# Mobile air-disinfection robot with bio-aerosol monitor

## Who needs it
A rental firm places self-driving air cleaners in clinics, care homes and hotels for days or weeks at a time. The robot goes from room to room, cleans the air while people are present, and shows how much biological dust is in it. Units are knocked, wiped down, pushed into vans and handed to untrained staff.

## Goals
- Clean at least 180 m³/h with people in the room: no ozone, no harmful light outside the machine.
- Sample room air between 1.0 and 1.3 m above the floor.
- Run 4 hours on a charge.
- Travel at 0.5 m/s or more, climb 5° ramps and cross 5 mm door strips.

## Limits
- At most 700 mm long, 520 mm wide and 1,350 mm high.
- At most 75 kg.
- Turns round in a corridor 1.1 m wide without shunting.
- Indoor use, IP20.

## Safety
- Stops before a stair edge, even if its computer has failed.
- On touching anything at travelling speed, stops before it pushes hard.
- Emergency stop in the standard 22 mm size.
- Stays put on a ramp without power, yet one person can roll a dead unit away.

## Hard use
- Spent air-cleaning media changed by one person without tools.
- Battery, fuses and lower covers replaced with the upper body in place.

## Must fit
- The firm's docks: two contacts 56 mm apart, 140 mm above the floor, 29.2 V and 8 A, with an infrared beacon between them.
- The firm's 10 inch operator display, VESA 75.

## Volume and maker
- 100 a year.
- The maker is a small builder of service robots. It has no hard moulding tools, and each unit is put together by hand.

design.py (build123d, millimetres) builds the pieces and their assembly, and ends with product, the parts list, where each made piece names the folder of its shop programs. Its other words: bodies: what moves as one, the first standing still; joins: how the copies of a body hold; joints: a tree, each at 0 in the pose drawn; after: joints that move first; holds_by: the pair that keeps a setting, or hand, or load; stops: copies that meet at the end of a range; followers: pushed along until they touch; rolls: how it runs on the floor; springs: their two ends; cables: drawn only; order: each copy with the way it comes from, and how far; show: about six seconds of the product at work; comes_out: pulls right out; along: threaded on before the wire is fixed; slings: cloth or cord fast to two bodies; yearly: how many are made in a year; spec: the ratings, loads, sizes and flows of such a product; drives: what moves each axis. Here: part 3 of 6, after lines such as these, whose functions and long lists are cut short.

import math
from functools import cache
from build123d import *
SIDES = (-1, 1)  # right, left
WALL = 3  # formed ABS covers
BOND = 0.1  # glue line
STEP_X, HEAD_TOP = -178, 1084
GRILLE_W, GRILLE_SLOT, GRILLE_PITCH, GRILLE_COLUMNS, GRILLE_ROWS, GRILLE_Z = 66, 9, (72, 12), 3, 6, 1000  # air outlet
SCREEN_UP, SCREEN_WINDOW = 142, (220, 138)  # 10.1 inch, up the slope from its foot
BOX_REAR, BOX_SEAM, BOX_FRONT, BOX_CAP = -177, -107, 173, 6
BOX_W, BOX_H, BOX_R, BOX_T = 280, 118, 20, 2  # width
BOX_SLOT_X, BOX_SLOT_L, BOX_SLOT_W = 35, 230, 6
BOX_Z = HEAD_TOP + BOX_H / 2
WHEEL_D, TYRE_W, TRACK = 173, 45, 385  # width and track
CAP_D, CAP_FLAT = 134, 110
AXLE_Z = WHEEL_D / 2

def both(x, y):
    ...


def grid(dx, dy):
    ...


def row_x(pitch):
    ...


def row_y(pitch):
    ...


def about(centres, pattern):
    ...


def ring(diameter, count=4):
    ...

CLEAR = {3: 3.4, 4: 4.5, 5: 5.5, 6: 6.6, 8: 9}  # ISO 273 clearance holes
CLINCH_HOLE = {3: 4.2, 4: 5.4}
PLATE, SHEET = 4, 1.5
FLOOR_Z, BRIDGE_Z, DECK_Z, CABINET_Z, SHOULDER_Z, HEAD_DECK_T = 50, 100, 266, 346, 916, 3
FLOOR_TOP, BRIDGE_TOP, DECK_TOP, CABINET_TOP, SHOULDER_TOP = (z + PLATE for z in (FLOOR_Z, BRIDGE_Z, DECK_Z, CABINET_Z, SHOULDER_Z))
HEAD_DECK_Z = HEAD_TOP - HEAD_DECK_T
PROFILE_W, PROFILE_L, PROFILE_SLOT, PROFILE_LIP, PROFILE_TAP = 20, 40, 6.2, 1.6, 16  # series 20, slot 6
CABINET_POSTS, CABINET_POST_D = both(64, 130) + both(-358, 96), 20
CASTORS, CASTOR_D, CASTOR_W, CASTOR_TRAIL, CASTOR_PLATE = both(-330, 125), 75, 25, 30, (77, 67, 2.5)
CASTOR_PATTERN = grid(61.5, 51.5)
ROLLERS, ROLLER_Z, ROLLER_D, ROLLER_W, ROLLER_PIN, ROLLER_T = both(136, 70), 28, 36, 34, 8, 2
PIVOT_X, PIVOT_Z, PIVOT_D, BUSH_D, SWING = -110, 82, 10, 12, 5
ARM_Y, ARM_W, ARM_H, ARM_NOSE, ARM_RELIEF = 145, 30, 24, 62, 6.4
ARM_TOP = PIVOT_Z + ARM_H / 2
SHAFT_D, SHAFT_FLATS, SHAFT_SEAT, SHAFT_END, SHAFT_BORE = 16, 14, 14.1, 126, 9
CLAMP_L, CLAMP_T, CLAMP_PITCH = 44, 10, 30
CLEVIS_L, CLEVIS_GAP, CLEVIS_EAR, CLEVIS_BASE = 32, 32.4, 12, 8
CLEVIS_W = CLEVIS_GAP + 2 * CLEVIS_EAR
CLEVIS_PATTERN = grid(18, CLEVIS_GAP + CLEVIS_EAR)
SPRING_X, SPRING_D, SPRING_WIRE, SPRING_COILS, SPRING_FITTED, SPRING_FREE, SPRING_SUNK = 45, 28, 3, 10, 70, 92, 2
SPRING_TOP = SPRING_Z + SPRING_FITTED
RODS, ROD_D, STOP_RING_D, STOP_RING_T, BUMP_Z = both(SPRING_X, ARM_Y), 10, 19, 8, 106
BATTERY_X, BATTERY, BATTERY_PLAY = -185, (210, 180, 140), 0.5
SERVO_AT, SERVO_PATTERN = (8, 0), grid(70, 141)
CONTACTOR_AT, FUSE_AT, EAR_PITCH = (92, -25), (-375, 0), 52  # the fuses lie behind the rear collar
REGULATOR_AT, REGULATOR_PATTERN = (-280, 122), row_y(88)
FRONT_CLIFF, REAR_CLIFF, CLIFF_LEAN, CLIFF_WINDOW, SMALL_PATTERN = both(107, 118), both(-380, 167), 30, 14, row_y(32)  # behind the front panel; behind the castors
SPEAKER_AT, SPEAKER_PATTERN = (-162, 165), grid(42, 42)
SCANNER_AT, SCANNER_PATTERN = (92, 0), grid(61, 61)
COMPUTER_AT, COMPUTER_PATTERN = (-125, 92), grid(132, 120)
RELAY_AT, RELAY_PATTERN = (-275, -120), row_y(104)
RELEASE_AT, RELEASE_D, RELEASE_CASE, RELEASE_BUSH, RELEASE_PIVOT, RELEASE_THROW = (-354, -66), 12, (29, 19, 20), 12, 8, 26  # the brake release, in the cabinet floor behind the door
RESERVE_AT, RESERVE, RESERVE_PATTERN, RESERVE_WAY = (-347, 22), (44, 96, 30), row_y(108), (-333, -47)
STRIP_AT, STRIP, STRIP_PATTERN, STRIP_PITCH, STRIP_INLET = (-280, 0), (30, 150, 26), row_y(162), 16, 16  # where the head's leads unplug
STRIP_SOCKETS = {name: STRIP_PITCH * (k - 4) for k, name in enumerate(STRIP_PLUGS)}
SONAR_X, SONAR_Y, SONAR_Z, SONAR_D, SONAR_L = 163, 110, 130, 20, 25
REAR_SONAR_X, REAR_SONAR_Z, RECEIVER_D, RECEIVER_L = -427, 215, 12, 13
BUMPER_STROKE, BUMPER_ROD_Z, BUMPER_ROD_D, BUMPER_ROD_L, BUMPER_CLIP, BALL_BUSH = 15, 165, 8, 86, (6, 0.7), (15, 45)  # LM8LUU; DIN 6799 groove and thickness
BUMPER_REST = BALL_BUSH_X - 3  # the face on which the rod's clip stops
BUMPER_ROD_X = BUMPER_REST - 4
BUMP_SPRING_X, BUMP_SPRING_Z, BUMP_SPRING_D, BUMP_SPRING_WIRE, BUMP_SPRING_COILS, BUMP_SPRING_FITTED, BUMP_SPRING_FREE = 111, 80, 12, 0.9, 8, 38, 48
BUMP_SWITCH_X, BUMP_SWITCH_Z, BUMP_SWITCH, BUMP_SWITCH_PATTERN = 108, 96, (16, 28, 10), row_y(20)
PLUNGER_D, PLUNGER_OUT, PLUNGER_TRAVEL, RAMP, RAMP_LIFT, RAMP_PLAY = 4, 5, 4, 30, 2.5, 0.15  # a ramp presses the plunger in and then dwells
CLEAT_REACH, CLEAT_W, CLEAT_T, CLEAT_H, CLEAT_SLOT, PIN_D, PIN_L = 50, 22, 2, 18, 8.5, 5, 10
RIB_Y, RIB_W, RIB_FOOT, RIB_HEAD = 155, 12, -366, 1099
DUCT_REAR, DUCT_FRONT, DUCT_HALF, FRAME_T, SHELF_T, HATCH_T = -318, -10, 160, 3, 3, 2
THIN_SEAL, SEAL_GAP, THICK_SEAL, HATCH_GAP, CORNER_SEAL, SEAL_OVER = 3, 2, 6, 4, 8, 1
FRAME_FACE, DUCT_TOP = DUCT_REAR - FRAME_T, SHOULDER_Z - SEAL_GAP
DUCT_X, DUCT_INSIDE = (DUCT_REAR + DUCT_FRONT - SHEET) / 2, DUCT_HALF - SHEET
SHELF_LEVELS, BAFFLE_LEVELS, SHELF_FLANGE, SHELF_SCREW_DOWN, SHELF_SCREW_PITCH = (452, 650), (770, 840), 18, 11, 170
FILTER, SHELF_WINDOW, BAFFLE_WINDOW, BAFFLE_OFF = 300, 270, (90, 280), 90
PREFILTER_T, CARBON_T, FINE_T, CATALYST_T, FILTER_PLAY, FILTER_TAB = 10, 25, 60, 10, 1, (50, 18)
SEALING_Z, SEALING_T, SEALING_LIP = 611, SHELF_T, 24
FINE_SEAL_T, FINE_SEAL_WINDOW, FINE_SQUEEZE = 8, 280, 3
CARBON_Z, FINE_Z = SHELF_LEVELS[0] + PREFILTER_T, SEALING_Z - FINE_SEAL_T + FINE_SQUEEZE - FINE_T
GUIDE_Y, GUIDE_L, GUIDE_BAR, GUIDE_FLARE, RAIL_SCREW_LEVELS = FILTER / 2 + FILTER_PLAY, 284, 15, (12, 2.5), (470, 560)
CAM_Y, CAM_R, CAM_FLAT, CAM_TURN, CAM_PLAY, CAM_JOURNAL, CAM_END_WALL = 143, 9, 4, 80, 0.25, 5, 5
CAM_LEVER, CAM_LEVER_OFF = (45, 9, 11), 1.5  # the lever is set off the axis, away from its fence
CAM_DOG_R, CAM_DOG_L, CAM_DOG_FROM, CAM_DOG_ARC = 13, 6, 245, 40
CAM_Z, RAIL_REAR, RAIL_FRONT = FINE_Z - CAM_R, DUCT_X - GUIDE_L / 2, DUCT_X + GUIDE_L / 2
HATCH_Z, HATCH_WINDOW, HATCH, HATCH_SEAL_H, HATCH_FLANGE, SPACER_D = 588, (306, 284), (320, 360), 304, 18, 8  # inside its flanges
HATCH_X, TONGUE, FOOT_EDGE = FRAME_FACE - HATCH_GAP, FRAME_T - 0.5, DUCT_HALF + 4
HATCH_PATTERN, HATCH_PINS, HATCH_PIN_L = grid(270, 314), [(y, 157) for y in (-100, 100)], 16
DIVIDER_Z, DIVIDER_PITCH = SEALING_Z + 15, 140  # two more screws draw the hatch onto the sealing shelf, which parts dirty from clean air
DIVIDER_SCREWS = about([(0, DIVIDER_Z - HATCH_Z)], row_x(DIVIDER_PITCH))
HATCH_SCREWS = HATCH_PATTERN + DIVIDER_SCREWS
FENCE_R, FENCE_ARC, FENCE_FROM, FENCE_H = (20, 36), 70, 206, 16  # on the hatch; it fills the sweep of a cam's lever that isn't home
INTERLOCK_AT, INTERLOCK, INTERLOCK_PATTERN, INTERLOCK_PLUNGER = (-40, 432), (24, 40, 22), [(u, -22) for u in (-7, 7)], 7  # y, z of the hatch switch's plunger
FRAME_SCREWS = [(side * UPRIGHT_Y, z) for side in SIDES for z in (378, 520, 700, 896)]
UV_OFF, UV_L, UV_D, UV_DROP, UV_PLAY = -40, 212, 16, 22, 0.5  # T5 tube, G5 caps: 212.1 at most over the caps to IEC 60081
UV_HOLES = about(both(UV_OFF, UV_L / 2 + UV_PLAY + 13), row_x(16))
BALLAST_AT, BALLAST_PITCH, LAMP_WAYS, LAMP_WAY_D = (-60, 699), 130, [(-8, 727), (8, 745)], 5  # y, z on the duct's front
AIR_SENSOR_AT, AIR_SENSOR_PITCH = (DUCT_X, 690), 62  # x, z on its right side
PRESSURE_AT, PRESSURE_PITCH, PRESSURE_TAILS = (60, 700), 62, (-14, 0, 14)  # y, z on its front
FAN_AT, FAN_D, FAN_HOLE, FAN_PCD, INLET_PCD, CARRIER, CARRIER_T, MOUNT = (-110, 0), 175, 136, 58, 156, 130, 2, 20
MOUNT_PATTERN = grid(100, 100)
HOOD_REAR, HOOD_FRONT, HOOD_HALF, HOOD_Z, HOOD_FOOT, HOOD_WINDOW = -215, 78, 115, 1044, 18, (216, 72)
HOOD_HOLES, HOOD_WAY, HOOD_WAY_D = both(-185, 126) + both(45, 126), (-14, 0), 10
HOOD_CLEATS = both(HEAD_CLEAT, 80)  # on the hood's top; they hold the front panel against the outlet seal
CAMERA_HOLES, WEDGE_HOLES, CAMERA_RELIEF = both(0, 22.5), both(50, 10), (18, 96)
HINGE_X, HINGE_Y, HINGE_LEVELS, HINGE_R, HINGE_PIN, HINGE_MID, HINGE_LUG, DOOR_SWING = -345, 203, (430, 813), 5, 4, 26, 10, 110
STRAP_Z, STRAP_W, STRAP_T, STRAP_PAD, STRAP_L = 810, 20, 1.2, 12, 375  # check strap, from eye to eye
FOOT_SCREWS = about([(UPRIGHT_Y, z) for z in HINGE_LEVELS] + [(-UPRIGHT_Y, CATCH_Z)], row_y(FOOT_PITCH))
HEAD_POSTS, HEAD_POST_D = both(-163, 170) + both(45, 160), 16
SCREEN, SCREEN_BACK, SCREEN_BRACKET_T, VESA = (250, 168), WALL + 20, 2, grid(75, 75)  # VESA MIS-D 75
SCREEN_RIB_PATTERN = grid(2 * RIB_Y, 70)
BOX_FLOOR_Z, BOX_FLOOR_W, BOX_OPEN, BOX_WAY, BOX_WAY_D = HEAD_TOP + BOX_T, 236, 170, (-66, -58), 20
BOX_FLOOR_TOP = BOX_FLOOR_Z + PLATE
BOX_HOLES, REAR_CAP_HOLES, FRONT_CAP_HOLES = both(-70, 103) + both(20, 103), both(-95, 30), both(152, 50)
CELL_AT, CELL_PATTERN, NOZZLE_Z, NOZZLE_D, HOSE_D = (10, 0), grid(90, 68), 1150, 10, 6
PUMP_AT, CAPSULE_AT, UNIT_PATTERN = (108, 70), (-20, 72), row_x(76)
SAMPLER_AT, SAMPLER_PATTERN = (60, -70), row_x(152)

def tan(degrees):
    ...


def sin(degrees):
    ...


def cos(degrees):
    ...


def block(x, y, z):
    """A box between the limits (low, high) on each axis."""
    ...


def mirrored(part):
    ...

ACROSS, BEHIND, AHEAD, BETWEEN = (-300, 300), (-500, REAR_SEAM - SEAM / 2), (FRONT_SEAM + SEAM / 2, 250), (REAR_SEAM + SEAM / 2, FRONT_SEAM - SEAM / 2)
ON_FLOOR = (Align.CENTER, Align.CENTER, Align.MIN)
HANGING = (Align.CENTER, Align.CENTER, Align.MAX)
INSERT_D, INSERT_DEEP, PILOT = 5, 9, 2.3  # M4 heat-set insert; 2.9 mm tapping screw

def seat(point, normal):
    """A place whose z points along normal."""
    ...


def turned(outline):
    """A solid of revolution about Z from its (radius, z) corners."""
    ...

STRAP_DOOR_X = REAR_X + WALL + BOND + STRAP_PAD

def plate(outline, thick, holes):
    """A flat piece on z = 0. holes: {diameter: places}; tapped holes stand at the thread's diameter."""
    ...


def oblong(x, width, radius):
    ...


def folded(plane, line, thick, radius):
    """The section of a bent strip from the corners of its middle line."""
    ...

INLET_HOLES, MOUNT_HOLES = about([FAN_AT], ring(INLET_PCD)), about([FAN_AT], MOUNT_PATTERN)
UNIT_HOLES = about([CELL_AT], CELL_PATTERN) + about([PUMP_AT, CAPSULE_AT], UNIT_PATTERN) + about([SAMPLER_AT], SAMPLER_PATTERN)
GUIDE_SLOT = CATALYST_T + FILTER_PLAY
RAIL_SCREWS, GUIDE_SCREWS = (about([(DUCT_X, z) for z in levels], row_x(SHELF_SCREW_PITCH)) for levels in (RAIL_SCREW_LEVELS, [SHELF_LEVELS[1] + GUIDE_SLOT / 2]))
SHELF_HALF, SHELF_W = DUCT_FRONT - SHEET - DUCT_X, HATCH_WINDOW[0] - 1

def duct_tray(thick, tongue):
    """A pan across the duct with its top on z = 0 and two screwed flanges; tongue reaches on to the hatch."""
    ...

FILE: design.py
def make_sealing_shelf():
    """A pan on z = 0, whose four upturned flanges keep its rim flat over the H13 filter's seal. The rear one lies flush with the duct's frame and takes two of the hatch's screws."""
    mid = SEALING_T / 2
    side, rear, front = DUCT_INSIDE - mid, mid - SHELF_HALF - FRAME_T, SHELF_HALF - mid
    with BuildPart() as pan:
        extrude(folded(Plane.YZ, [(-side, SHELF_FLANGE), (-side, mid), (side, mid), (side, SHELF_FLANGE)], SEALING_T, SEALING_T), SHELF_HALF - 2 * SEALING_T - 0.5, both=True)
        extrude(folded(Plane.XZ, [(rear, SEALING_LIP), (rear, mid), (front, mid), (front, SHELF_FLANGE)], SEALING_T, SEALING_T), SHELF_W / 2, both=True)
        with BuildSketch():
            RectangleRounded(SHELF_WINDOW, SHELF_WINDOW, 10)
        extrude(amount=SEALING_T, mode=Mode.SUBTRACT)
        with Locations(*[seat((u, 0, SHELF_SCREW_DOWN), (0, 1, 0)) for u, _ in row_x(SHELF_SCREW_PITCH)]):
            Cylinder(PILOT / 2, 400, mode=Mode.SUBTRACT)
        with Locations(*[seat((rear, y, DIVIDER_Z - SEALING_Z), (1, 0, 0)) for _, y in row_y(DIVIDER_PITCH)]):
            Cylinder(CLINCH_HOLE[4] / 2, 3 * SEALING_T, mode=Mode.SUBTRACT)
    return pan.part


def cam_place(x, angle=0):
    """On the left cam's axis, with z forward and x turned so far from outward toward upward."""
    return Location(Plane((x, CAM_Y, CAM_Z), x_dir=(0, cos(angle), sin(angle)), z_dir=(1, 0, 0)))


@cache
def make_filter_rail_left():
    """Guides the three lower filters. Its lip keeps prefilter and carbon filter down; its cradle carries a cam, whose dog stops at both ends of a notch."""
    low, lip, rim, top = SHELF_LEVELS[0] + FILTER_PLAY, CARBON_Z + CARBON_T + FILTER_PLAY, CAM_Z + 2, RAIL_SCREW_LEVELS[1] + 8
    inner, belly, (long, wide) = CAM_Y - CAM_R - 3, CAM_Z - CAM_DOG_R - 3, GUIDE_FLARE
    with BuildPart() as rail:
        with BuildSketch(Plane.YZ.offset(DUCT_X)):
            Polygon((DUCT_INSIDE, low), (DUCT_INSIDE, top), (GUIDE_Y, top), (GUIDE_Y, rim), (inner, rim), (inner, CAM_Z - 7), (CAM_Y - 4, belly), (GUIDE_Y, belly),
                    (GUIDE_Y, lip + 5), (CAM_Y, lip + 5), (CAM_Y, lip), (GUIDE_Y, lip), (GUIDE_Y, low), align=None)
        extrude(amount=GUIDE_L / 2, both=True)
        for start, end in ((low, lip), (rim, top)):  # lead-ins
            with BuildSketch(Plane.XY.offset(start)):
                Polygon((RAIL_REAR, GUIDE_Y), (RAIL_REAR + long, GUIDE_Y), (RAIL_REAR, GUIDE_Y + wide), align=None)
            extrude(amount=end - start, mode=Mode.SUBTRACT)
        with BuildSketch(Plane.XZ.offset(-GUIDE_Y)):
            Polygon((RAIL_REAR, lip), (RAIL_REAR + long, lip), (RAIL_REAR, lip + wide), align=None)
        extrude(amount=GUIDE_Y - CAM_Y, mode=Mode.SUBTRACT)
        with BuildSketch(Plane.XZ.offset(-DUCT_INSIDE)):
            with Locations(*[(DUCT_X + u, (lip + 5 + belly) / 2) for u, _ in row_x(GUIDE_L / 2 - 6)]):
                SlotOverall(GUIDE_L / 2 - 20, belly - lip - 11)
        extrude(amount=DUCT_INSIDE - GUIDE_Y, mode=Mode.SUBTRACT)
        with Locations(cam_place(RAIL_REAR, CAM_DOG_FROM)):
            Cylinder(CAM_R + CAM_PLAY, GUIDE_L - CAM_END_WALL, align=ON_FLOOR, mode=Mode.SUBTRACT)
            Cylinder(CAM_JOURNAL / 2 + CAM_PLAY, GUIDE_L, align=ON_FLOOR, mode=Mode.SUBTRACT)
            Cylinder(CAM_DOG_R + 0.5, CAM_DOG_L + 0.5, arc_size=CAM_DOG_ARC + CAM_TURN, align=None, mode=Mode.SUBTRACT)
        with Locations(*[seat((x, DUCT_INSIDE, z), (0, 1, 0)) for x, z in RAIL_SCREWS]):
            Cylinder(PILOT / 2, 2 * GUIDE_BAR, mode=Mode.SUBTRACT)
    return rail.part


def make_filter_rail_right():
    return mirrored(make_filter_rail_left())


CAM_CLIP = (3.2, 0.6)  # DIN 6799 groove and thickness


@cache
def make_filter_cam_left():
    """A shaft with one flat, drawn with the filter lifted. With the lever hanging down the flat lies on top."""
    (reach, thick, deep), (groove, clip), r = CAM_LEVER, CAM_CLIP, CAM_JOURNAL / 2
    shoulder, neck = GUIDE_L - CAM_END_WALL - 1, GUIDE_L + CAM_PLAY
    with BuildPart() as cam:
        with Locations(cam_place(RAIL_REAR, 90 - CAM_TURN)):
            add(turned([(0, -deep), (CAM_R, -deep), (CAM_R, shoulder - 1), (CAM_R - 1, shoulder), (r, shoulder), (r, neck), (groove / 2, neck), (groove / 2, neck + clip + 0.2),
                        (r, neck + clip + 0.2), (r, neck + 3.5), (r - 0.5, neck + 4), (0, neck + 4)]))
            add(block((CAM_FLAT, CAM_R), (-CAM_R, CAM_R), (-deep, GUIDE_L)), mode=Mode.SUBTRACT)
        with BuildSketch(Plane(cam_place(RAIL_REAR - deep, 270 - CAM_TURN))):
            with Locations((reach / 2, -CAM_LEVER_OFF)):
                SlotOverall(reach, thick)
        extrude(amount=deep - CAM_PLAY)
        with Locations(cam_place(RAIL_REAR, CAM_DOG_FROM)):
            Cylinder(CAM_DOG_R, CAM_DOG_L, arc_size=CAM_DOG_ARC, align=None)
    return cam.part


def make_filter_cam_right():
    return mirrored(make_filter_cam_left())


def guide_flank():
    """Corners of the catalyst guide's guiding face, from the wall."""
    (long, wide), face = GUIDE_FLARE, DUCT_INSIDE - GUIDE_Y
    return [(GUIDE_L / 2, face - wide), (GUIDE_L / 2 - long, face), (long - GUIDE_L / 2, face), (-GUIDE_L / 2, face - wide)]


@cache
def make_catalyst_guide():
    """A rebated bar against the wall, which is y = 0. It is metal because the lamp shines on it."""
    with BuildPart() as guide:
        add(block((-GUIDE_L / 2, GUIDE_L / 2), (0, GUIDE_BAR), (0, GUIDE_BAR)))
        with BuildSketch():
            Polygon((GUIDE_L / 2, GUIDE_BAR), (-GUIDE_L / 2, GUIDE_BAR), *guide_flank()[::-1], align=None)
        extrude(amount=GUIDE_SLOT, mode=Mode.SUBTRACT)
        with Locations(*[seat((u, 0, GUIDE_SLOT / 2), (0, 1, 0)) for u, _ in row_x(SHELF_SCREW_PITCH)]):
            Cylinder(PILOT / 2, 2 * GUIDE_BAR, mode=Mode.SUBTRACT)
    return guide.part


def baffle(holes):
    with BuildPart() as part:
        add(duct_tray(SHEET, 0))
        with BuildSketch():
            with Locations((BAFFLE_OFF, 0)):
                RectangleRounded(*BAFFLE_WINDOW, 10)
            if holes:
                with Locations(*holes):
                    Circle(CLINCH_HOLE[3] / 2)
        extrude(amount=-SHEET, mode=Mode.SUBTRACT)
    return part.part


def make_lamp_baffle():
    return baffle(UV_HOLES)


def make_upper_baffle():
    return baffle([])


def frame_seal(outer, inner, thick):
    with BuildSketch() as outline:
        RectangleRounded(*outer, 3)
        RectangleRounded(*inner, 10, mode=Mode.SUBTRACT)
    return plate(outline.sketch, thick, {})


def make_filter_seal():
    """Covers the sealing shelf's underside. It is cut oversize and presses on the duct's walls, its frame and the hatch's seal, which closes the shelf's corners."""
    with BuildSketch() as outline:
        add(oblong((-SHELF_HALF - SEAL_OVER, SHELF_HALF + SEAL_OVER), 2 * (DUCT_INSIDE + SEAL_OVER), 0.5))
        add(oblong((-SHELF_HALF - TONGUE - SEAL_OVER / 2, 0), HATCH_WINDOW[0] + 2 * SEAL_OVER, 0.5))
        RectangleRounded(FINE_SEAL_WINDOW, FINE_SEAL_WINDOW, 10, mode=Mode.SUBTRACT)
    return plate(outline.sketch, FINE_SEAL_T, {})


def make_duct_seal():
    long = DUCT_FRONT - FRAME_FACE + 6
    return frame_seal((long, 2 * DUCT_HALF), (long - 24, 2 * DUCT_HALF - 20), THIN_SEAL)


def make_outlet_seal():
    return frame_seal((2 * HOOD_HALF - 2, HOOD_WINDOW[1] + 14), HOOD_WINDOW, THICK_SEAL)


@cache
def make_corner_seal():
    """Closes one of the fan hood's upright seams."""
    return plate(oblong((0, HOOD_Z - SHOULDER_TOP - 1), CORNER_SEAL, 0.5), CORNER_SEAL, {})


def make_duct_frame():
    """Lies with its x along the robot's y and its y upward, from the floor."""
    with BuildSketch() as outline:
        with Locations((0, (CABINET_TOP + DUCT_TOP) / 2)):
            RectangleRounded(2 * (DUCT_HALF + PROFILE_W), DUCT_TOP - CABINET_TOP, 2)
        with Locations((0, HATCH_Z)):
            RectangleRounded(*HATCH_WINDOW, 3, mode=Mode.SUBTRACT)
    return plate(outline.sketch, FRAME_T, {
        CLEAR[5]: FRAME_SCREWS + FOOT_SCREWS, CLINCH_HOLE[4]: about([(0, HATCH_Z)], HATCH_PATTERN) + [(0, STRAP_Z)], PIN_D: about([(0, HATCH_Z)], HATCH_PINS),
        CLEAR[3]: about([INTERLOCK_AT], INTERLOCK_PATTERN), INTERLOCK_PLUNGER + 2: [INTERLOCK_AT]})

FENCE_TURN = FENCE_FROM + FENCE_ARC / 2
FENCE_SITES = [Location((side * CAM_Y, CAM_Z - HATCH_Z), 90 + side * (FENCE_TURN - 90)) for side in SIDES]  # on the hatch
FENCE_PATTERN = [(sum(FENCE_R) / 2 * cos(a), sum(FENCE_R) / 2 * sin(a)) for a in (-FENCE_ARC / 4, FENCE_ARC / 4)]
FENCE_HOLES = [tuple((site * Pos(*at)).position)[:2] for site in FENCE_SITES for at in FENCE_PATTERN]


def fence_outline(grow):
    with BuildSketch() as outline:
        Circle(FENCE_R[1])
        Circle(FENCE_R[0], mode=Mode.SUBTRACT)
        Polygon((0, 0), *[(2 * FENCE_R[1] * cos(a), 2 * FENCE_R[1] * sin(a)) for a in (-FENCE_ARC / 2, FENCE_ARC / 2)], align=None, mode=Mode.INTERSECT)
        fillet(outline.vertices(), 1.5)
        if grow:
            offset(amount=grow)
    return outline.sketch


@cache
def make_lever_fence():
    """A sector about a cam's axis. A lever that is more than 8 degrees from home holds it, and so the hatch, 9 mm off: the screws don't start and the hatch switch stays open."""
    return plate(fence_outline(0), FENCE_H, {PILOT: FENCE_PATTERN})


def make_filter_hatch():
    """A pan, stiffened and gripped by its four flanges; the seal bows it by under 0.5 mm, and stays squeezed by a quarter. It hangs on two pins while its screws are out."""
    mid, relief = HATCH_T / 2, HATCH_T + 0.5
    with BuildPart() as hatch:
        for plane, span, length in ((Plane.XZ, *HATCH), (Plane.YZ, *HATCH[::-1])):
            fold = span / 2 + mid
            extrude(folded(plane, [(-fold, HATCH_FLANGE), (-fold, mid), (fold, mid), (fold, HATCH_FLANGE)], HATCH_T, HATCH_T), length / 2 - relief, both=True)
        for diameter, places in {CLEAR[4]: HATCH_SCREWS, CLEAR[PIN_D]: HATCH_PINS, CLEAR[3]: FENCE_HOLES}.items():
            with Locations(*places):
                Cylinder(diameter / 2, 3 * HATCH_T, mode=Mode.SUBTRACT)
    return hatch.part


def make_hatch_seal():
    """Open over the lamp's chamber, whose light would perish the foam."""
    low, top = SHELF_LEVELS[1] + CATALYST_T + 2 - HATCH_Z, HATCH_WINDOW[1] / 2
    with BuildSketch() as outline:
        RectangleRounded(HATCH[0], HATCH_SEAL_H, 6)
        with Locations(*FENCE_SITES):
            add(fence_outline(1), mode=Mode.SUBTRACT)
        with Locations((0, (low + top) / 2)):
            RectangleRounded(HATCH_WINDOW[0] - 6, top - low, 3, mode=Mode.SUBTRACT)
    return plate(outline.sketch, THICK_SEAL, {SPACER_D + 1: DIVIDER_SCREWS})


def make_fan_hood():
    side, top, foot = HOOD_HALF - SHEET / 2, HOOD_Z + SHEET / 2, SHOULDER_TOP + SHEET / 2
    rear, front, toe = HOOD_REAR + SHEET / 2, HOOD_FRONT - SHEET / 2, HOOD_HALF + HOOD_FOOT
    with BuildPart() as hood:
        walls = [(-toe, foot), (-side, foot), (-side, top), (side, top), (side, foot), (toe, foot)]
        extrude(folded(Plane.YZ.offset(HOOD_REAR + 2 * SHEET + 0.5), walls, SHEET, SHEET), HOOD_FRONT - HOOD_REAR - 4 * SHEET - 1, dir=(1, 0, 0))
        ends = [(rear, SHOULDER_TOP + 0.5), (rear, top), (front, top), (front, SHOULDER_TOP + 0.5)]
        extrude(folded(Plane.XZ, ends, SHEET, SHEET), HOOD_HALF - 2 * SHEET - 0.5, both=True)
        with BuildSketch(Plane.YZ.offset(HOOD_FRONT)):
            with Locations((0, GRILLE_Z)):
                RectangleRounded(*HOOD_WINDOW, 10)
        extrude(amount=-SHEET, mode=Mode.SUBTRACT)
        for diameter, places in {CLEAR[4]: HOOD_HOLES, CLEAR[6]: MOUNT_HOLES, CLEAR[3]: WEDGE_HOLES, CLINCH_HOLE[4]: HOOD_CLEATS, HOOD_WAY_D: [HOOD_WAY]}.items():
            with Locations(*[(x, y, GRILLE_Z) for x, y in places]):
                Cylinder(diameter / 2, 200, mode=Mode.SUBTRACT)
    return hood.part


def make_fan_carrier():
    return plate(oblong((-CARRIER / 2, CARRIER / 2), CARRIER, 14), CARRIER_T, {CLEAR[6]: MOUNT_PATTERN, CLEAR[4]: ring(FAN_PCD)})


def make_screen_bracket():
    return plate(oblong((-RIB_Y - 8, RIB_Y + 8), 100, 6), SCREEN_BRACKET_T, {CLEAR[4]: VESA + SCREEN_RIB_PATTERN})


# ---------------------------------------------------------------- profiles, turned and milled pieces
def profile_section():
    """20 x 40 with six slots, two screw ports and a void; 40 lies along x."""
    half, mouth = PROFILE_W / 2, PROFILE_SLOT / 2
    flank = [(mouth, half + 1), (mouth, half - PROFILE_LIP), (5.2, half - PROFILE_LIP), (5.2, 6.6), (2.5, 3.9)]
    with BuildSketch() as section:
        RectangleRounded(PROFILE_L, PROFILE_W, 1.5)
        with Locations(*[Location((u * half, 0), (0, 0, turn)) for u in SIDES for turn in (0, 180, -90 * u)]):
            Polygon(*[(-u, v) for u, v in flank], *flank[::-1], align=None, mode=Mode.SUBTRACT)
        Polygon((6, -2.6), (6, 2.6), (2.8, 5.8), (2.8, 8.2), (-2.8, 8.2), (-2.8, 5.8), (-6, 2.6), (-6, -2.6), (-2.8, -5.8), (-2.8, -8.2), (2.8, -8.2), (2.8, -5.8), align=None, mode=Mode.SUBTRACT)
        with Locations(*row_x(PROFILE_W)):
            Circle(2.1, mode=Mode.SUBTRACT)
    return section.sketch


def profile(length):
    with BuildPart() as post:
        extrude(profile_section(), length, dir=(0, 0, 1))
        with Locations(*[(x, y, z) for x, y in row_x(PROFILE_W) for z in (0, length)]):
            Cylinder(2.5, 2 * PROFILE_TAP, mode=Mode.SUBTRACT)
    return post.part


@cache
def make_base_post():
    return profile(DECK_Z - FLOOR_TOP)


@cache
def make_rear_post():
    return profile(DECK_Z - BRIDGE_TOP)


@cache
def make_upright():
    return profile(SHOULDER_Z - CABINET_TOP)


TAP_DRILL = {3: 2.5, 4: 3.3, 5: 4.2, 6: 5, 8: 6.8}


def tapped_hole(thread, deep):
    """The room of a blind tapped hole that runs down from z = 0, drilled 4 deeper."""
    core = TAP_DRILL[thread] / 2
    return turned([(0, 0), (thread / 2, 0), (thread / 2, -deep), (core, -deep), (core, -deep - 4), (0, -deep - 4 - core * tan(20))])


def pillar(diameter, length, thread, deep):
    r = diameter / 2
    with BuildPart() as post:
        add(turned([(0, 0), (r - 0.5, 0), (r, 0.5), (r, length - 0.5), (r - 0.5, length), (0, length)]))
        with Locations(Pos(0, 0, length), Rot(180, 0, 0)):
            add(tapped_hole(thread, deep), mode=Mode.SUBTRACT)
    return post.part


CABINET_POST, HEAD_POST, SPRING_ROD = (CABINET_POST_D, CABINET_Z - DECK_TOP, 8, 16), (HEAD_POST_D, HEAD_DECK_Z - SHOULDER_TOP, 6, 16), (ROD_D, SPRING_TOP - FLOOR_TOP, 5, 14)


@cache
def make_cabinet_post():
    return pillar(*CABINET_POST)


@cache
def make_head_post():
    return pillar(*HEAD_POST)


@cache
def make_spring_rod():
    return pillar(*SPRING_ROD)


def pin_outline(diameter, grip, groove, clip):
    """A headed pin, 0.02 under size (f7), with a DIN 6799 groove; the head's underside is z = 0."""
    r, head, at = diameter / 2 - 0.01, diameter / 2 + 2.5, -grip - 0.2
    return [(0, 3), (head - 0.5, 3), (head, 2.5), (head, 0), (r, 0), (r, at), (groove / 2, at), (groove / 2, at - clip - 0.05), (r, at - clip - 0.05), (r, at - 3.5), (r - 0.5, at - 4), (0, at - 4)]


PIVOT_PIN, ROLLER_AXLE = (PIVOT_D, CLEVIS_W, 8, 1), (ROLLER_PIN, ROLLER_W + 1 + 2 * ROLLER_T, 6, 0.7)
DOOR_PIN = (HINGE_PIN, HINGE_MID + 2 * HINGE_LUG, 3.2, 0.6)


@cache
def make_hinge_pin():
    return turned(pin_outline(*DOOR_PIN))


@cache
def make_pivot_pin():
    return turned(pin_outline(*PIVOT_PIN))


@cache
def make_roller_axle():
    return turned(pin_outline(*ROLLER_AXLE))


def roller_outline():
    r, half, bore = ROLLER_D / 2, ROLLER_W / 2, ROLLER_PIN / 2 + 0.1
    return [(bore, -half), (r - 1.5, -half), (r, 1.5 - half), (r, half - 1.5), (r - 1.5, half), (bore, half)]


@cache
def make_roller():
    return turned(roller_outline())


SPRING_CAP_L = SPRING_TOP - BUMP_Z - STOP_RING_T


def spring_cap_outline():
    """Seats the spring from above; its spigot guides the spring and backs the bump ring."""
    flange, spigot, bore = SPRING_D / 2 + 2, SPRING_D / 2 - SPRING_WIRE - 1, ROD_D / 2 + 0.1
    return [(CLEAR[5] / 2, 0), (CLEAR[5] / 2, 6), (flange - 1, 6), (flange, 5), (flange, 0), (spigot, 0), (spigot, 1 - SPRING_CAP_L), (spigot - 1, -SPRING_CAP_L), (bore, -SPRING_CAP_L), (bore, 0)]


@cache
def make_spring_cap():
    return turned(spring_cap_outline())


def tube(outer, inner, z):
    return turned([(inner / 2, z[0]), (outer / 2, z[0]), (outer / 2, z[1]), (inner / 2, z[1])])


@cache
def make_spring():
    return tube(SPRING_D, SPRING_D - 2 * SPRING_WIRE, (0, SPRING_FITTED))


@cache
def make_bump_spring():
    return tube(BUMP_SPRING_D, BUMP_SPRING_D - 2 * BUMP_SPRING_WIRE, (0, BUMP_SPRING_FITTED))


@cache
def make_stop_ring():
    return tube(STOP_RING_D, ROD_D - 0.4, (0, STOP_RING_T))


ROD_HOLE, BORE_CHAMFER = ROD_D + 4, 0.5


def arm_outline():
    """Side view, about the wheel's axle; the nose is relieved for the lower stop ring."""
    x, top, low = PIVOT_X, ARM_TOP - AXLE_Z, ARM_TOP - ARM_H - AXLE_Z
    with BuildSketch() as outline:
        Polygon((x, low), (20, low), (30, low + ARM_RELIEF), (ARM_NOSE, low + ARM_RELIEF), (ARM_NOSE, top), (x, top), align=None)
        fillet(outline.vertices().sort_by_distance((30, low + ARM_RELIEF, 0))[0], 10)
        with Locations((x, PIVOT_Z - AXLE_Z)):
            Circle(ARM_H / 2)
    return outline.sketch


@cache
def make_suspension_arm():
    top = ARM_TOP - AXLE_Z
    with BuildPart() as arm:
        extrude(Plane.XZ * arm_outline(), ARM_W / 2, both=True)
        with Locations(seat((PIVOT_X, 0, PIVOT_Z - AXLE_Z), (0, 1, 0))):
            Cylinder(BUSH_D / 2, 2 * ARM_W, mode=Mode.SUBTRACT)
        chamfer(arm.edges(Select.LAST).filter_by(GeomType.CIRCLE), BORE_CHAMFER)
        add(block((-SHAFT_SEAT / 2, SHAFT_SEAT / 2), ACROSS, (-SHAFT_D / 2, 20)), mode=Mode.SUBTRACT)
        with Locations(*[(x, y, top) for x, y in row_x(CLAMP_PITCH)]):
            add(tapped_hole(6, 14), mode=Mode.SUBTRACT)
        with Locations((SPRING_X, 0, top)):
            Cylinder(ROD_HOLE / 2, 3 * ARM_H, mode=Mode.SUBTRACT)
        add(block((SPRING_X - SPRING_D / 2 - 1, ARM_NOSE + 1), ACROSS, (top - SPRING_SUNK, 20)), mode=Mode.SUBTRACT)
    return arm.part


@cache
def make_shaft_clamp():
    """Bridges the hub's hollow shaft. Its two screws are tightened evenly to 4 N m and no more, with threadlocker.."""
    return plate(oblong((-CLAMP_L / 2, CLAMP_L / 2), ARM_W - 2, 4), CLAMP_T, {CLEAR[6]: row_x(CLAMP_PITCH)})


CLEVIS_H = PIVOT_Z + 12 - FLOOR_TOP


@cache
def make_clevis():
    with BuildPart() as clevis:
        Box(CLEVIS_L, CLEVIS_W, CLEVIS_H, align=ON_FLOOR)
        add(block((-50, 50), (-CLEVIS_GAP / 2, CLEVIS_GAP / 2), (CLEVIS_BASE, 60)), mode=Mode.SUBTRACT)
        with Locations(seat((0, 0, PIVOT_Z - FLOOR_TOP), (0, 1, 0))):
            Cylinder(PIVOT_D / 2, 2 * CLEVIS_W, mode=Mode.SUBTRACT)
        with Locations(*[seat((x, y, 0), (0, 0, -1)) for x, y in CLEVIS_PATTERN]):
            add(tapped_hole(5, 14), mode=Mode.SUBTRACT)
    return clevis.part


@cache
def make_wheel_cap():
    """Dished, with a flat middle; its spigot centres it in the hub."""
    r, flat = CAP_D / 2, CAP_FLAT / 2
    return turned([(0, 25.5), (flat, 25.5), (flat + 5, 22), (r, 22), (r, 20), (flat - 1.3, 20), (flat - 1.3, 18.5), (flat - 4, 18.5), (flat - 4, 23), (0, 23)])


# ---------------------------------------------------------------- monitor
def box_section(x, inset):
    with BuildSketch(Plane.YZ.offset(x)) as section:
        with Locations((0, BOX_Z)):
            RectangleRounded(BOX_W - 2 * inset, BOX_H - 2 * inset, BOX_R - inset)
    return section.sketch


CASING = (BOX_SEAM + 0.5, BOX_FRONT - BOX_CAP - 0.5)


def make_monitor_casing():
    side, low, top, lip = (BOX_W - BOX_T) / 2, HEAD_TOP + BOX_T / 2, HEAD_TOP + BOX_H - BOX_T / 2, BOX_OPEN / 2
    with BuildPart() as casing:
        wrap = [(-lip, low), (-side, low), (-side, top), (side, top), (side, low), (lip, low)]
        extrude(folded(Plane.YZ.offset(CASING[0]), wrap, BOX_T, BOX_R - BOX_T), CASING[1] - CASING[0], dir=(1, 0, 0))
        with BuildSketch(Plane.XZ):
            with Locations((BOX_SLOT_X, BOX_Z)):
                SlotOverall(BOX_SLOT_L, BOX_SLOT_W)
        extrude(amount=BOX_W, both=True, mode=Mode.SUBTRACT)
        with Locations(*[(x, y, low) for x, y in BOX_HOLES]):
            Cylinder(CLEAR[4] / 2, 10, mode=Mode.SUBTRACT)
    return casing.part


@cache
def make_slot_filter():
    return plate(oblong((-BOX_SLOT_L / 2 - 5, BOX_SLOT_L / 2 + 5), 20, 3), 3, {})


def make_monitor_floor():
    return plate(oblong((CASING[0] + 2, CASING[1] - 2), BOX_FLOOR_W, 3), PLATE, {4: UNIT_HOLES + REAR_CAP_HOLES + BOX_HOLES, CLEAR[4]: FRONT_CAP_HOLES, BOX_WAY_D: [BOX_WAY]})


def end_cap(face, rim, reach):
    """A cup from its outer face to its rim, with a spigot that enters the casing above the floor."""
    way = math.copysign(1, rim - face)
    with BuildPart() as cap:
        extrude(box_section(face, 0), abs(rim - face), dir=(way, 0, 0))
        fillet(cap.faces().sort_by(Axis.X)[0 if way > 0 else -1].edges(), 4)
        extrude(box_section(rim, BOX_T + 0.3), reach, dir=(way, 0, 0))
        add(block(sorted((rim, rim + 20 * way)), ACROSS, (HEAD_TOP, BOX_FLOOR_TOP + 0.3)), mode=Mode.SUBTRACT)
        extrude(box_section(face + 3 * way, BOX_T + 2.3), 200, dir=(way, 0, 0), mode=Mode.SUBTRACT)
    return cap.part


def make_monitor_rear_cap():
    with BuildPart() as cap:
        add(end_cap(BOX_REAR, BOX_SEAM, 6))
        for x, y in REAR_CAP_HOLES:  # lugs and the nozzle's boss
            add(block((BOX_SEAM - 12, BOX_SEAM), (y - 9, y + 9), (HEAD_TOP + 2, BOX_FLOOR_TOP + 4)))
            add(block((BOX_SEAM - 12, x + 7), (y - 9, y + 9), (BOX_FLOOR_TOP, BOX_FLOOR_TOP + 4)))
        with Locations(*[(x, y, BOX_FLOOR_TOP) for x, y in REAR_CAP_HOLES]):
            Cylinder(CLEAR[4] / 2, 12, mode=Mode.SUBTRACT)
        with Locations(seat((BOX_REAR, 0, NOZZLE_Z), (1, 0, 0))):
            Cylinder(13, 9, align=ON_FLOOR)
            Cylinder(9.3, 3, align=ON_FLOOR, mode=Mode.SUBTRACT)
            Cylinder(NOZZLE_D / 2 + 0.1, 30, mode=Mode.SUBTRACT)
    return cap.part


def make_monitor_front_cap():
    with BuildPart() as cap:
        add(end_cap(BOX_FRONT, BOX_FRONT - BOX_CAP, 4))
        for x, y in FRONT_CAP_HOLES:  # lugs
            add(block((x - 7, BOX_FRONT - 2), (y - 7, y + 7), (BOX_FLOOR_TOP, BOX_FLOOR_TOP + 12)))
        with Locations(*[(x, y, BOX_FLOOR_TOP) for x, y in FRONT_CAP_HOLES]):
            Cylinder(INSERT_D / 2, INSERT_DEEP, align=ON_FLOOR, mode=Mode.SUBTRACT)
    return cap.part


NOZZLE_L = 30
NOZZLE_OUTLINE = [(3, -NOZZLE_L), (NOZZLE_D / 2 - 0.5, -NOZZLE_L), (NOZZLE_D / 2, 0.5 - NOZZLE_L), (NOZZLE_D / 2, -3), (9, -3), (9, -0.5), (8.5, 0), (3, 0)]


def make_sample_nozzle():
    return turned(NOZZLE_OUTLINE)


# ---------------------------------------------------------------- bought units
# Hub servo: z is the axle, pointing outward from the tyre's middle.
SHAFT_IN, ARM_FACE, SLOTS, POLES, HUB_BEARINGS = SHAFT_END - TRACK / 2, ARM_Y + ARM_W / 2 - TRACK / 2, 27, 30, (-22, 5)
TOOTH_W, MAGNET_RING_D = 5.2, 131  # laminated teeth; the steel ring that closes the flux behind the magnets


@cache
def make_hub_stator():
    with BuildPart() as stator:
        Cylinder(SHAFT_D / 2, -SHAFT_IN, align=HANGING)
        for side in SIDES:
            add(block(sorted((side * SHAFT_FLATS / 2, side * 20)), (-20, 20), (SHAFT_IN, ARM_FACE)), mode=Mode.SUBTRACT)
        add(turned([(0, ARM_FACE), (11, ARM_FACE), (11, -22), (8.5, -22), (8.5, -12), (11, -12), (11, -8), (40, -8), (40, -11), (44, -11), (44, 11), (40, 11), (40, -4), (11, -4), (11, 5), (8.5, 5), (8.5, 14.5), (0, 14.5)]))
        with PolarLocations(51, SLOTS):
            Box(16, TOOTH_W, 22)
        with PolarLocations(59, SLOTS):
            Box(2, 11, 22)
        with Locations((0, 0, -5)):
            Cylinder(SHAFT_BORE / 2, 80, align=HANGING, mode=Mode.SUBTRACT)
    return stator.part


@cache
def make_hub_winding():
    with BuildPart() as winding:
        with PolarLocations(51, SLOTS):
            Box(12, 9.4, 27)
        with Locations((0, 0, -13.5)):
            add(tube(98, 92, (-1.5, 0.5)))  # phase rings
        with PolarLocations(51, SLOTS):
            Box(13, TOOTH_W, 22, mode=Mode.SUBTRACT)
    return winding.part


@cache
def make_hub_encoder():
    return tube(70, 48, (-12, -8))


@cache
def make_hub_brake():
    """Coil, springs and armature inside the stator, drawn released."""
    return turned([(22, -4), (39.5, -4), (39.5, 9.8), (38.5, 9.8), (38.5, 10.3), (39.5, 10.3), (39.5, 13.3), (22, 13.3)])


@cache
def make_hub_lining():
    return tube(78, 46, (13.5, 15.5))


@cache
def make_hub_rotor():
    return turned([(0, 15.5), (17.5, 15.5), (17.5, 5), (21, 5), (21, 15.5), (MAGNET_RING_D / 2, 15.5), (MAGNET_RING_D / 2, -18), (21, -18), (21, -12), (17.5, -12), (17.5, -22), (12, -22), (12, -24),
                   (24, -24), (26, -21), (68, -21), (68, 20), (CAP_FLAT / 2 - 1, 20), (CAP_FLAT / 2 - 1, 18), (0, 18)])


@cache
def make_hub_magnets():
    with BuildPart() as magnets:
        add(tube(MAGNET_RING_D, 121.6, (-11, 11)))
        with PolarLocations(61.3, POLES):
            Box(3, 1.2, 30, mode=Mode.SUBTRACT)
    return magnets.part


@cache
def make_hub_tyre():
    r, half = WHEEL_D / 2, TYRE_W / 2
    with BuildPart() as tyre:
        with BuildSketch(Plane.XZ) as section:
            Polygon((68, -20), (72, -half), (r, -half), (r, half), (72, half), (68, 20), align=None)
            fillet(section.vertices().group_by(Axis.X)[-1], 10)
            with Locations(*both(r, 6)):
                Rectangle(4, 2.5, mode=Mode.SUBTRACT)
        revolve(axis=Axis.Z)
    return tyre.part


@cache
def make_hub_inner_ring():
    return tube(22.8, 17, (0, 10))


@cache
def make_hub_outer_ring():
    return tube(35, 23, (0, 10))


# Swivel castor: the plate's top is z = 0 and the wheel trails at -x.
CASTOR_AXLE, CASTOR_CROWN = (-CASTOR_TRAIL, 0, CASTOR_D / 2 - BRIDGE_Z), -11.5


@cache
def make_castor_plate():
    with BuildPart() as part:
        with Locations((0, 0, -CASTOR_PLATE[2])):
            add(plate(oblong((-CASTOR_PLATE[0] / 2, CASTOR_PLATE[0] / 2), CASTOR_PLATE[1], 6), CASTOR_PLATE[2], {8.2: CASTOR_PATTERN}))
        add(turned([(0, -2), (18, -2), (23, -6.9), (5, -6.9), (5, -14.2), (7.4, -14.2), (4.8, -16.6), (0, -16.6)]))
    return part.part


@cache
def make_castor_fork():
    with BuildPart() as fork:
        extrude(folded(Plane.YZ, [(-17.25, -95), (-17.25, CASTOR_CROWN - 1.25), (17.25, CASTOR_CROWN - 1.25), (17.25, -95)], 2.5, 3.5), CASTOR_D, both=True)
        with BuildSketch(Plane.XZ):
            Polygon((25, CASTOR_CROWN), (-25, CASTOR_CROWN), (-40, -60), (-36, -72), (-22, -72), (25, CASTOR_CROWN - 9), align=None)
        extrude(amount=CASTOR_D, both=True, mode=Mode.INTERSECT)
        add(turned([(0, CASTOR_CROWN), (25, CASTOR_CROWN), (23, -7), (0, -7)]))
        Cylinder(5.1, 40, mode=Mode.SUBTRACT)
        with Locations(seat(CASTOR_AXLE, (0, 1, 0))):
            Cylinder(4, 48)
        for side in SIDES:
            with BuildSketch(Plane((CASTOR_AXLE[0], side * 18.5, CASTOR_AXLE[2]), z_dir=(0, side, 0))):
                RegularPolygon(6.4, 6, major_radius=False)
            extrude(amount=5)
    return fork.part


@cache
def make_castor_wheel():
    r, half = CASTOR_D / 2, CASTOR_W / 2
    flank = [(4.1, 15.8), (9, 15.8), (9, 5), (25, 5), (25, half - 1), (r - 9, half - 1), (r - 9, half), (r, half)]
    with BuildPart() as wheel:
        add(turned(flank + [(u, -v) for u, v in flank[::-1]]))
        fillet(wheel.edges().filter_by(GeomType.CIRCLE).group_by(SortBy.RADIUS)[-1], 4)
    return wheel.part


def unit(size, flange, holes, hole, plugs=()):
    """A housed unit on z = 0 with a 2 mm screw flange; plugs are the limits of its mated, keyed plugs."""
    with BuildPart() as part:
        Box(*size, align=ON_FLOOR)
        fillet(part.edges().filter_by(Axis.Z), 3)
        add(plate(oblong((-flange[0] / 2, flange[0] / 2), flange[1], 3), 2, {hole: holes}))
        for limits in plugs:
            add(block(*limits))
    return part.part


def plugs_up(places, z, size=(10, 10, 8)):
    return [((x - size[0] / 2, x + size[0] / 2), (y - size[1] / 2, y + size[1] / 2), (z, z + size[2])) for x, y in places]


def plugs_along(places, x, reach):
    return [(sorted((x, x + reach)), (y - 6, y + 6), (z - 4, z + 4)) for y, z in places]


def make_battery():
    """Its handle and all its plugs are at the rear."""
    rear = -BATTERY[0] / 2
    with BuildPart() as pack:
        Box(*BATTERY, align=ON_FLOOR)
        fillet(pack.edges(), 5)
        add(block((rear - 22, rear), (-18, 18), (100, 116)))  # 50 A plug
        for limits in plugs_along([(-68, 108), (68, 108), (-28, 80), (28, 80)], rear, -12):  # remote switch; data; charge port
            add(block(*limits))
        extrude(folded(Plane.XY.offset(42), [(rear + 1, -52), (rear - 33, -52), (rear - 33, 52), (rear + 1, 52)], 6, 8), 9, both=True)
    return pack.part


def make_servo_drive():
    with BuildPart() as drive:
        add(unit((97, 130, 31), (97, 150), SERVO_PATTERN, CLEAR[4], plugs_up(both(-8, 48), 31, (40, 14, 10)) + plugs_up(both(34, 12) + both(34, 40) + both(-36, 8) + both(-36, 26), 31)))
        with Locations((0, 0, 31)):
            with GridLocations(0, 7, 1, 7):
                Box(40, 3, 6, mode=Mode.SUBTRACT)  # cooling grooves
    return drive.part


def make_contactor():
    return unit((40, 36, 50), (62, 20), row_x(EAR_PITCH), CLEAR[4], plugs_up([(-11, -8), (11, -8), (0, 10)], 50))


def make_fuse_block():
    return unit((40, 40, 28), (62, 20), row_x(EAR_PITCH), CLEAR[4], plugs_up(grid(24, 26) + [(0, 0)], 28))


def make_regulator():
    return unit((74, 74, 32), (30, 100), REGULATOR_PATTERN, CLEAR[4], plugs_up(row_x(40), 32))


def make_coupling_strip():
    """The loom from the base plugs into its front, the head's leads into its top; no two sockets are coded alike."""
    sockets = STRIP_SOCKETS.values()
    return unit(STRIP, (20, 174), STRIP_PATTERN, CLEAR[4], plugs_up([(0, y) for y in sockets], STRIP[2]) + plugs_along([(y, STRIP_INLET) for y in sockets], STRIP[0] / 2, 10))


@cache
def make_drop_sensor():
    """Its lens looks down and out toward +x."""
    with BuildPart() as sensor:
        add(unit((22, 22, 20), (16, 40), SMALL_PATTERN, CLEAR[3], plugs_up([(0, 0)], 20, (8, 8, 5))))
        with Locations(Rot(0, -CLIFF_LEAN, 0)):
            Cylinder(4, 5)
    return sensor.part


def make_dock_receiver():
    r = RECEIVER_D / 2
    return turned([(0, RECEIVER_L), (r - 1, RECEIVER_L), (r, RECEIVER_L - 1), (r, 0), (r + 2, 0), (r + 2, -3), (4, -3), (4, -9), (0, -9)])


def plunger_place():
    """On the bump switch's front face."""
    return seat((BUMP_SWITCH[0] / 2, 0, BUMP_SWITCH[2] / 2), (1, 0, 0))


@cache
def make_bump_switch():
    """Lies on z = 0, with its plunger at +x and its plug at -x."""
    with BuildPart() as switch:
        Box(*BUMP_SWITCH, align=ON_FLOOR)
        fillet(switch.edges().filter_by(Axis.Z), 1.5)
        add(block((-BUMP_SWITCH[0], 0), (-5, 5), (1, BUMP_SWITCH[2] - 1)))
        with Locations(*BUMP_SWITCH_PATTERN):
            Cylinder(CLEAR[3] / 2, 3 * BUMP_SWITCH[2], mode=Mode.SUBTRACT)
        with Locations(plunger_place()):
            Cylinder(PLUNGER_D / 2 + 0.1, 2 * PLUNGER_TRAVEL, align=HANGING, mode=Mode.SUBTRACT)
    return switch.part


def plunger(diameter, out):
    """The switch's face is z = 0."""
    return turned([(0, -PLUNGER_TRAVEL), (diameter / 2, -PLUNGER_TRAVEL), (diameter / 2, out - 0.5), (diameter / 2 - 0.5, out), (0, out)])


@cache
def make_bump_plunger():
    with BuildPart() as pin:
        with Locations((0, 0, -PLUNGER_TRAVEL)):
            Cylinder(PLUNGER_D / 2, PLUNGER_TRAVEL + PLUNGER_OUT - PLUNGER_D / 2, align=ON_FLOOR)
        with Locations((0, 0, PLUNGER_OUT - PLUNGER_D / 2)):
            Sphere(PLUNGER_D / 2)
    return pin.part


@cache
def make_ball_bush():
    (outer, long), bore, edge = BALL_BUSH, BUMPER_ROD_D / 2 + 0.02, 0.3
    return turned([(bore, 0), (outer / 2 - edge, 0), (outer / 2, edge), (outer / 2, long - edge), (outer / 2 - edge, long), (bore, long)])


@cache
def make_bumper_rod():
    r, (groove, clip), rest = BUMPER_ROD_D / 2, BUMPER_CLIP, BUMPER_REST - BUMPER_ROD_X
    return turned([(0, 0), (r - 0.5, 0), (r, 0.5), (r, rest - clip - 0.025), (groove / 2, rest - clip - 0.025), (groove / 2, rest + 0.025), (r, rest + 0.025),
                   (r, BUMPER_ROD_L - 0.5), (r - 0.5, BUMPER_ROD_L), (0, BUMPER_ROD_L)])


def make_release_switch():
    """Its case seats under z = 0; the lever swings along x."""
    with BuildPart() as switch:
        Box(*RELEASE_CASE, align=HANGING)
        add(turned([(0, 0), (RELEASE_D / 2, 0), (RELEASE_D / 2, RELEASE_BUSH - 0.8), (RELEASE_D / 2 - 0.8, RELEASE_BUSH), (4.4, RELEASE_BUSH), (4.4, 3), (0, 3)]))
        with Locations((0, 0, -RELEASE_CASE[2])):
            with GridLocations(9.5, 10.5, 3, 2):
                Box(0.8, 6.3, 8, align=HANGING)
    return switch.part


def make_release_lever():
    with BuildPart() as lever:
        with Locations(Location((0, 0, RELEASE_PIVOT), (0, -RELEASE_THROW / 2, 0))):
            Sphere(4.35)
            Cone(2, 2.5, 14, align=ON_FLOOR)
            with Locations((0, 0, 14)):
                Sphere(2.5)
    return lever.part


def make_reserve_pack():
    return unit(RESERVE, (20, 120), RESERVE_PATTERN, CLEAR[4], plugs_up([(12, -38)], RESERVE[2], (12, 10, 6)))


def make_pressure_sensor():
    with BuildPart() as sensor:
        add(unit((40, 50, 22), (20, 74), row_y(PRESSURE_PITCH), CLEAR[4], plugs_along([(0, 14)], -20, -8)))
        with Locations(*[seat((20, v, 14), (1, 0, 0)) for v in PRESSURE_TAILS]):
            Cylinder(1.5, 8, align=ON_FLOOR)  # hose tails
    return sensor.part


def make_hatch_switch():
    """Hangs behind z = 0, with its plug at -y; its plunger, on the origin, is drawn as the hatch presses it."""
    (wide, tall, deep), top = INTERLOCK, 10
    with BuildPart() as switch:
        add(block((-wide / 2, wide / 2), (top - tall, top), (-deep, 0)))
        fillet(switch.edges().filter_by(Axis.Z), 2)
        add(block((-6, 6), (top - tall - 8, 0), (-deep / 2 - 4, 4 - deep / 2)))
        add(plunger(INTERLOCK_PLUNGER, FRAME_T + HATCH_GAP))
        with Locations(*INTERLOCK_PATTERN):
            Cylinder(1.5, 8, align=HANGING, mode=Mode.SUBTRACT)
    return switch.part


def make_inertial_unit():
    return unit((30, 22, 14), (16, 40), SMALL_PATTERN, CLEAR[3], plugs_up([(0, 0)], 14, (8, 8, 5)))


def make_loudspeaker():
    with BuildPart() as speaker:
        add(plate(oblong((-26, 26), 52, 4), 2, {CLEAR[3]: SPEAKER_PATTERN}))
        add(turned([(0, 1), (23, 1), (23, 4), (15, 18), (20, 18), (20, 32), (0, 32)]))
        add(turned([(0, 0), (21, 0), (7, 10), (0, 7)]), mode=Mode.SUBTRACT)
        add(block((-4, 4), (-4, 4), (32, 37)))
    return speaker.part


def make_scanner():
    """Hangs from z = 0."""
    with BuildPart() as scanner:
        Box(77, 77, 17, align=HANGING)
        fillet(scanner.edges().filter_by(Axis.Z), 8)
        add(turned([(0, -17), (35, -17), (33, -41), (30, -44), (0, -44)]))
        add(block((-48, -38), (-6, 6), (-14, -6)))
        with Locations(*SCANNER_PATTERN):
            Cylinder(2, 9, align=HANGING, mode=Mode.SUBTRACT)
    return scanner.part


@cache
def make_sonar():
    return turned([(0, 0), (SONAR_D / 2 - 1, 0), (SONAR_D / 2, -1), (SONAR_D / 2, -SONAR_L), (SONAR_D / 2 + 2, -SONAR_L), (SONAR_D / 2 + 2, -SONAR_L - 3), (4, -SONAR_L - 3), (4, -SONAR_L - 8), (0, -SONAR_L - 8)])


COMPUTER_PORTS = [(y, z) for z in (14, 32) for y in (-45, -15, 15, 45)]


def make_computer():
    with BuildPart() as computer:
        add(unit((120, 160, 50), (144, 140), COMPUTER_PATTERN, CLEAR[4]))
        with Locations((0, 0, 50)):
            with GridLocations(0, 10, 1, 14):
                Box(130, 6, 16, mode=Mode.SUBTRACT)  # cooling fins
        for limits in plugs_along(COMPUTER_PORTS, 60, 16) + plugs_along([(-30, 24), (10, 24), (50, 24)], -60, -14):
            add(block(*limits))
    return computer.part


def make_safety_relay():
    return unit((45, 92, 26), (24, 116), RELAY_PATTERN, CLEAR[4], plugs_up([(0, -32), (0, 0), (0, 32)], 26, (22, 10, 8)))


def make_ballast():
    return unit((35, 118, 25), (24, 142), row_y(BALLAST_PITCH), CLEAR[4], plugs_up([(0, -44), (0, 28), (0, 46)], 25, (12, 10, 6)))


def make_air_sensor():
    return unit((50, 38, 21), (74, 20), row_x(AIR_SENSOR_PITCH), CLEAR[4], [((-5, 5), (19, 25), (7, 15))])

def make_optical_cell():
    with BuildPart() as cell:
        add(unit((120, 56, 84), (110, 80), CELL_PATTERN, CLEAR[4], [((14, 26), (-36, -28), (56, 64))]))
        with Locations(seat((0, 0, NOZZLE_Z - BOX_FLOOR_TOP), (1, 0, 0))):
            Cylinder(NOZZLE_D / 2, 72, align=HANGING)  # hose tails
            Cylinder(HOSE_D / 2, 72, align=ON_FLOOR)
    return cell.part


def make_sample_pump():
    with BuildPart() as pump:
        add(unit((62, 48, 34), (88, 22), UNIT_PATTERN, CLEAR[4], [((-6, 6), (-32, -24), (16, 24))]))
        with Locations((10, 0, 34)):
            Cylinder(16, 40, align=ON_FLOOR)
        with Locations(seat((-31, 12, 24), (-1, 0, 0))):
            Cylinder(HOSE_D / 2, 10, align=ON_FLOOR)
    return pump.part


def make_sample_filter():
    with BuildPart() as capsule:
        add(unit((50, 30, 10), (88, 22), UNIT_PATTERN, CLEAR[4]))
        with Locations((0, 0, 10)):
            Cylinder(21, 52, align=ON_FLOOR)
        with Locations(*[seat((0, v, z), (1, 0, 0)) for v, z in ((10, 24), (0, 52))]):
            Cylinder(HOSE_D / 2, 30, align=ON_FLOOR)
    return capsule.part


def make_sampler_controller():
    return unit((140, 50, 26), (164, 24), SAMPLER_PATTERN, CLEAR[4], plugs_up([(-60, 0), (-46, 0), (-30, 0), (48, 0)], 26))


def make_camera():
    """Stands on z = 0 and looks along +x; its screws are at x = 0."""
    with BuildPart() as camera:
        with BuildSketch(Plane.YZ.offset(-7)):
            with Locations((0, 12.5)):
                RectangleRounded(90, 25, 8)
        extrude(amount=26)
        with Locations(*[seat((19, y, 12.5), (1, 0, 0)) for y in (-30, -10, 10, 30)]):
            Cylinder(5, 2, mode=Mode.SUBTRACT)
        add(block((-4, 8), (44, 55), (9, 16)))
        with Locations(*CAMERA_HOLES):
            Cylinder(1.5, 7, align=ON_FLOOR, mode=Mode.SUBTRACT)
    return camera.part


def make_touch_screen():
    """Its glass fills the bezel's window, whose outer face is z = 0."""
    with BuildPart() as screen:
        add(block((-SCREEN[0] / 2, SCREEN[0] / 2), (-SCREEN[1] / 2, SCREEN[1] / 2), (-SCREEN_BACK, -WALL - BOND)))
        with BuildSketch(Plane.XY.offset(-0.5)):
            RectangleRounded(SCREEN_WINDOW[0] - 1.5, SCREEN_WINDOW[1] - 1.5, 6)
        extrude(amount=-WALL)
        add(block((-106, -74), (60, 72), (-SCREEN_BACK - 8, -SCREEN_BACK)))  # supply, USB and HDMI plugs
        with Locations(*[(u, v, -SCREEN_BACK) for u, v in VESA]):
            Cylinder(2, 8, align=ON_FLOOR, mode=Mode.SUBTRACT)
    return screen.part


def make_check_strap():
    """Hangs in a loop between the shut door and the hatch."""
    rear, front = STRAP_DOOR_X + STRAP_T / 2, FRAME_FACE - STRAP_T / 2
    middle, low, clear = (rear + front) / 2, STRAP_Z - STRAP_L / 2 + 18, HATCH_X - HATCH_FLANGE - 7
    loop = [(rear, STRAP_Z + 12), (rear, STRAP_Z - 20), (clear - 30, low), (clear, low), (clear, STRAP_Z - 36), (front, STRAP_Z - 16), (front, STRAP_Z + 12)]
    with BuildPart() as strap:
        extrude(folded(Plane.XZ, loop, STRAP_T, 12), STRAP_W / 2, both=True)
        with Locations(seat((middle, 0, STRAP_Z), (1, 0, 0))):
            Cylinder(CLEAR[4] / 2, 100, mode=Mode.SUBTRACT)
    return strap.part


def filter_pack(deep, pleats, y, reach):
    """A pull tab on its rear face, at that y, reaches up or down to that height."""
    with BuildPart() as pack:
        Box(FILTER, FILTER, deep, align=ON_FLOOR)
        with Locations((0, 0, deep)):
            with GridLocations(SHELF_WINDOW / pleats, 0, pleats, 1):
                Box(SHELF_WINDOW / pleats - 4, SHELF_WINDOW, 1.6 * deep, mode=Mode.SUBTRACT)
        add(block((-FILTER / 2 - 2, -FILTER / 2), (y - FILTER_TAB[0] / 2, y + FILTER_TAB[0] / 2), sorted((deep / 4, reach))))
    return pack.part


@cache
def make_cable_saddle():
    """Sticks on z = 0; the loom runs along y."""
    with BuildPart() as saddle:
        Box(28, 24, 2, align=ON_FLOOR)
        with BuildSketch(Plane.XZ):
            with Locations((12, 20)):
                RectangleRounded(32, 37, 6)
                RectangleRounded(28, 33, 4, mode=Mode.SUBTRACT)
            with Locations((12, 38)):
                Rectangle(1.5, 6, mode=Mode.SUBTRACT)
        extrude(amount=5, both=True)
    return saddle.part


def make_uv_lamp():
    with BuildPart() as lamp:
        Cylinder(UV_D / 2, UV_L, rotation=(90, 0, 0))
        with Locations(*row_x(4.75)):
            Cylinder(1.15, UV_L + 13, rotation=(90, 0, 0))
    return lamp.part


@cache
def make_lamp_holder():
    """Hangs from z = 0 with its face to the lamp on y = 0; the pins slide in from below and lock with a quarter turn."""
    with BuildPart() as holder:
        add(block((-9, 9), (0, 8), (-UV_DROP - 9, 0)))
        add(block((-12, 12), (0, 18), (-3, 0)))
        with Locations((0, 0, -UV_DROP)):
            Cylinder(3.55, 14, rotation=(90, 0, 0), mode=Mode.SUBTRACT)
            Box(2.5, 14, 20, align=HANGING, mode=Mode.SUBTRACT)
        with Locations(*[(u, 13) for u, _ in row_x(16)]):
            Cylinder(CLEAR[3] / 2, 10, mode=Mode.SUBTRACT)
    return holder.part


# Fan: z = 0 is the motor's flange, under the carrier.
def make_fan_stator():
    with BuildPart() as stator:
        add(turned([(0, 0), (38, 0), (38, -10), (30, -10), (30, -36), (5, -36), (5, -41.8), (0, -41.8)]))
        with Locations(*ring(FAN_PCD)):
            Cylinder(2, 8, align=HANGING, mode=Mode.SUBTRACT)
        add(block((36, 44), (-5, 5), (-9, -2)))
    return stator.part
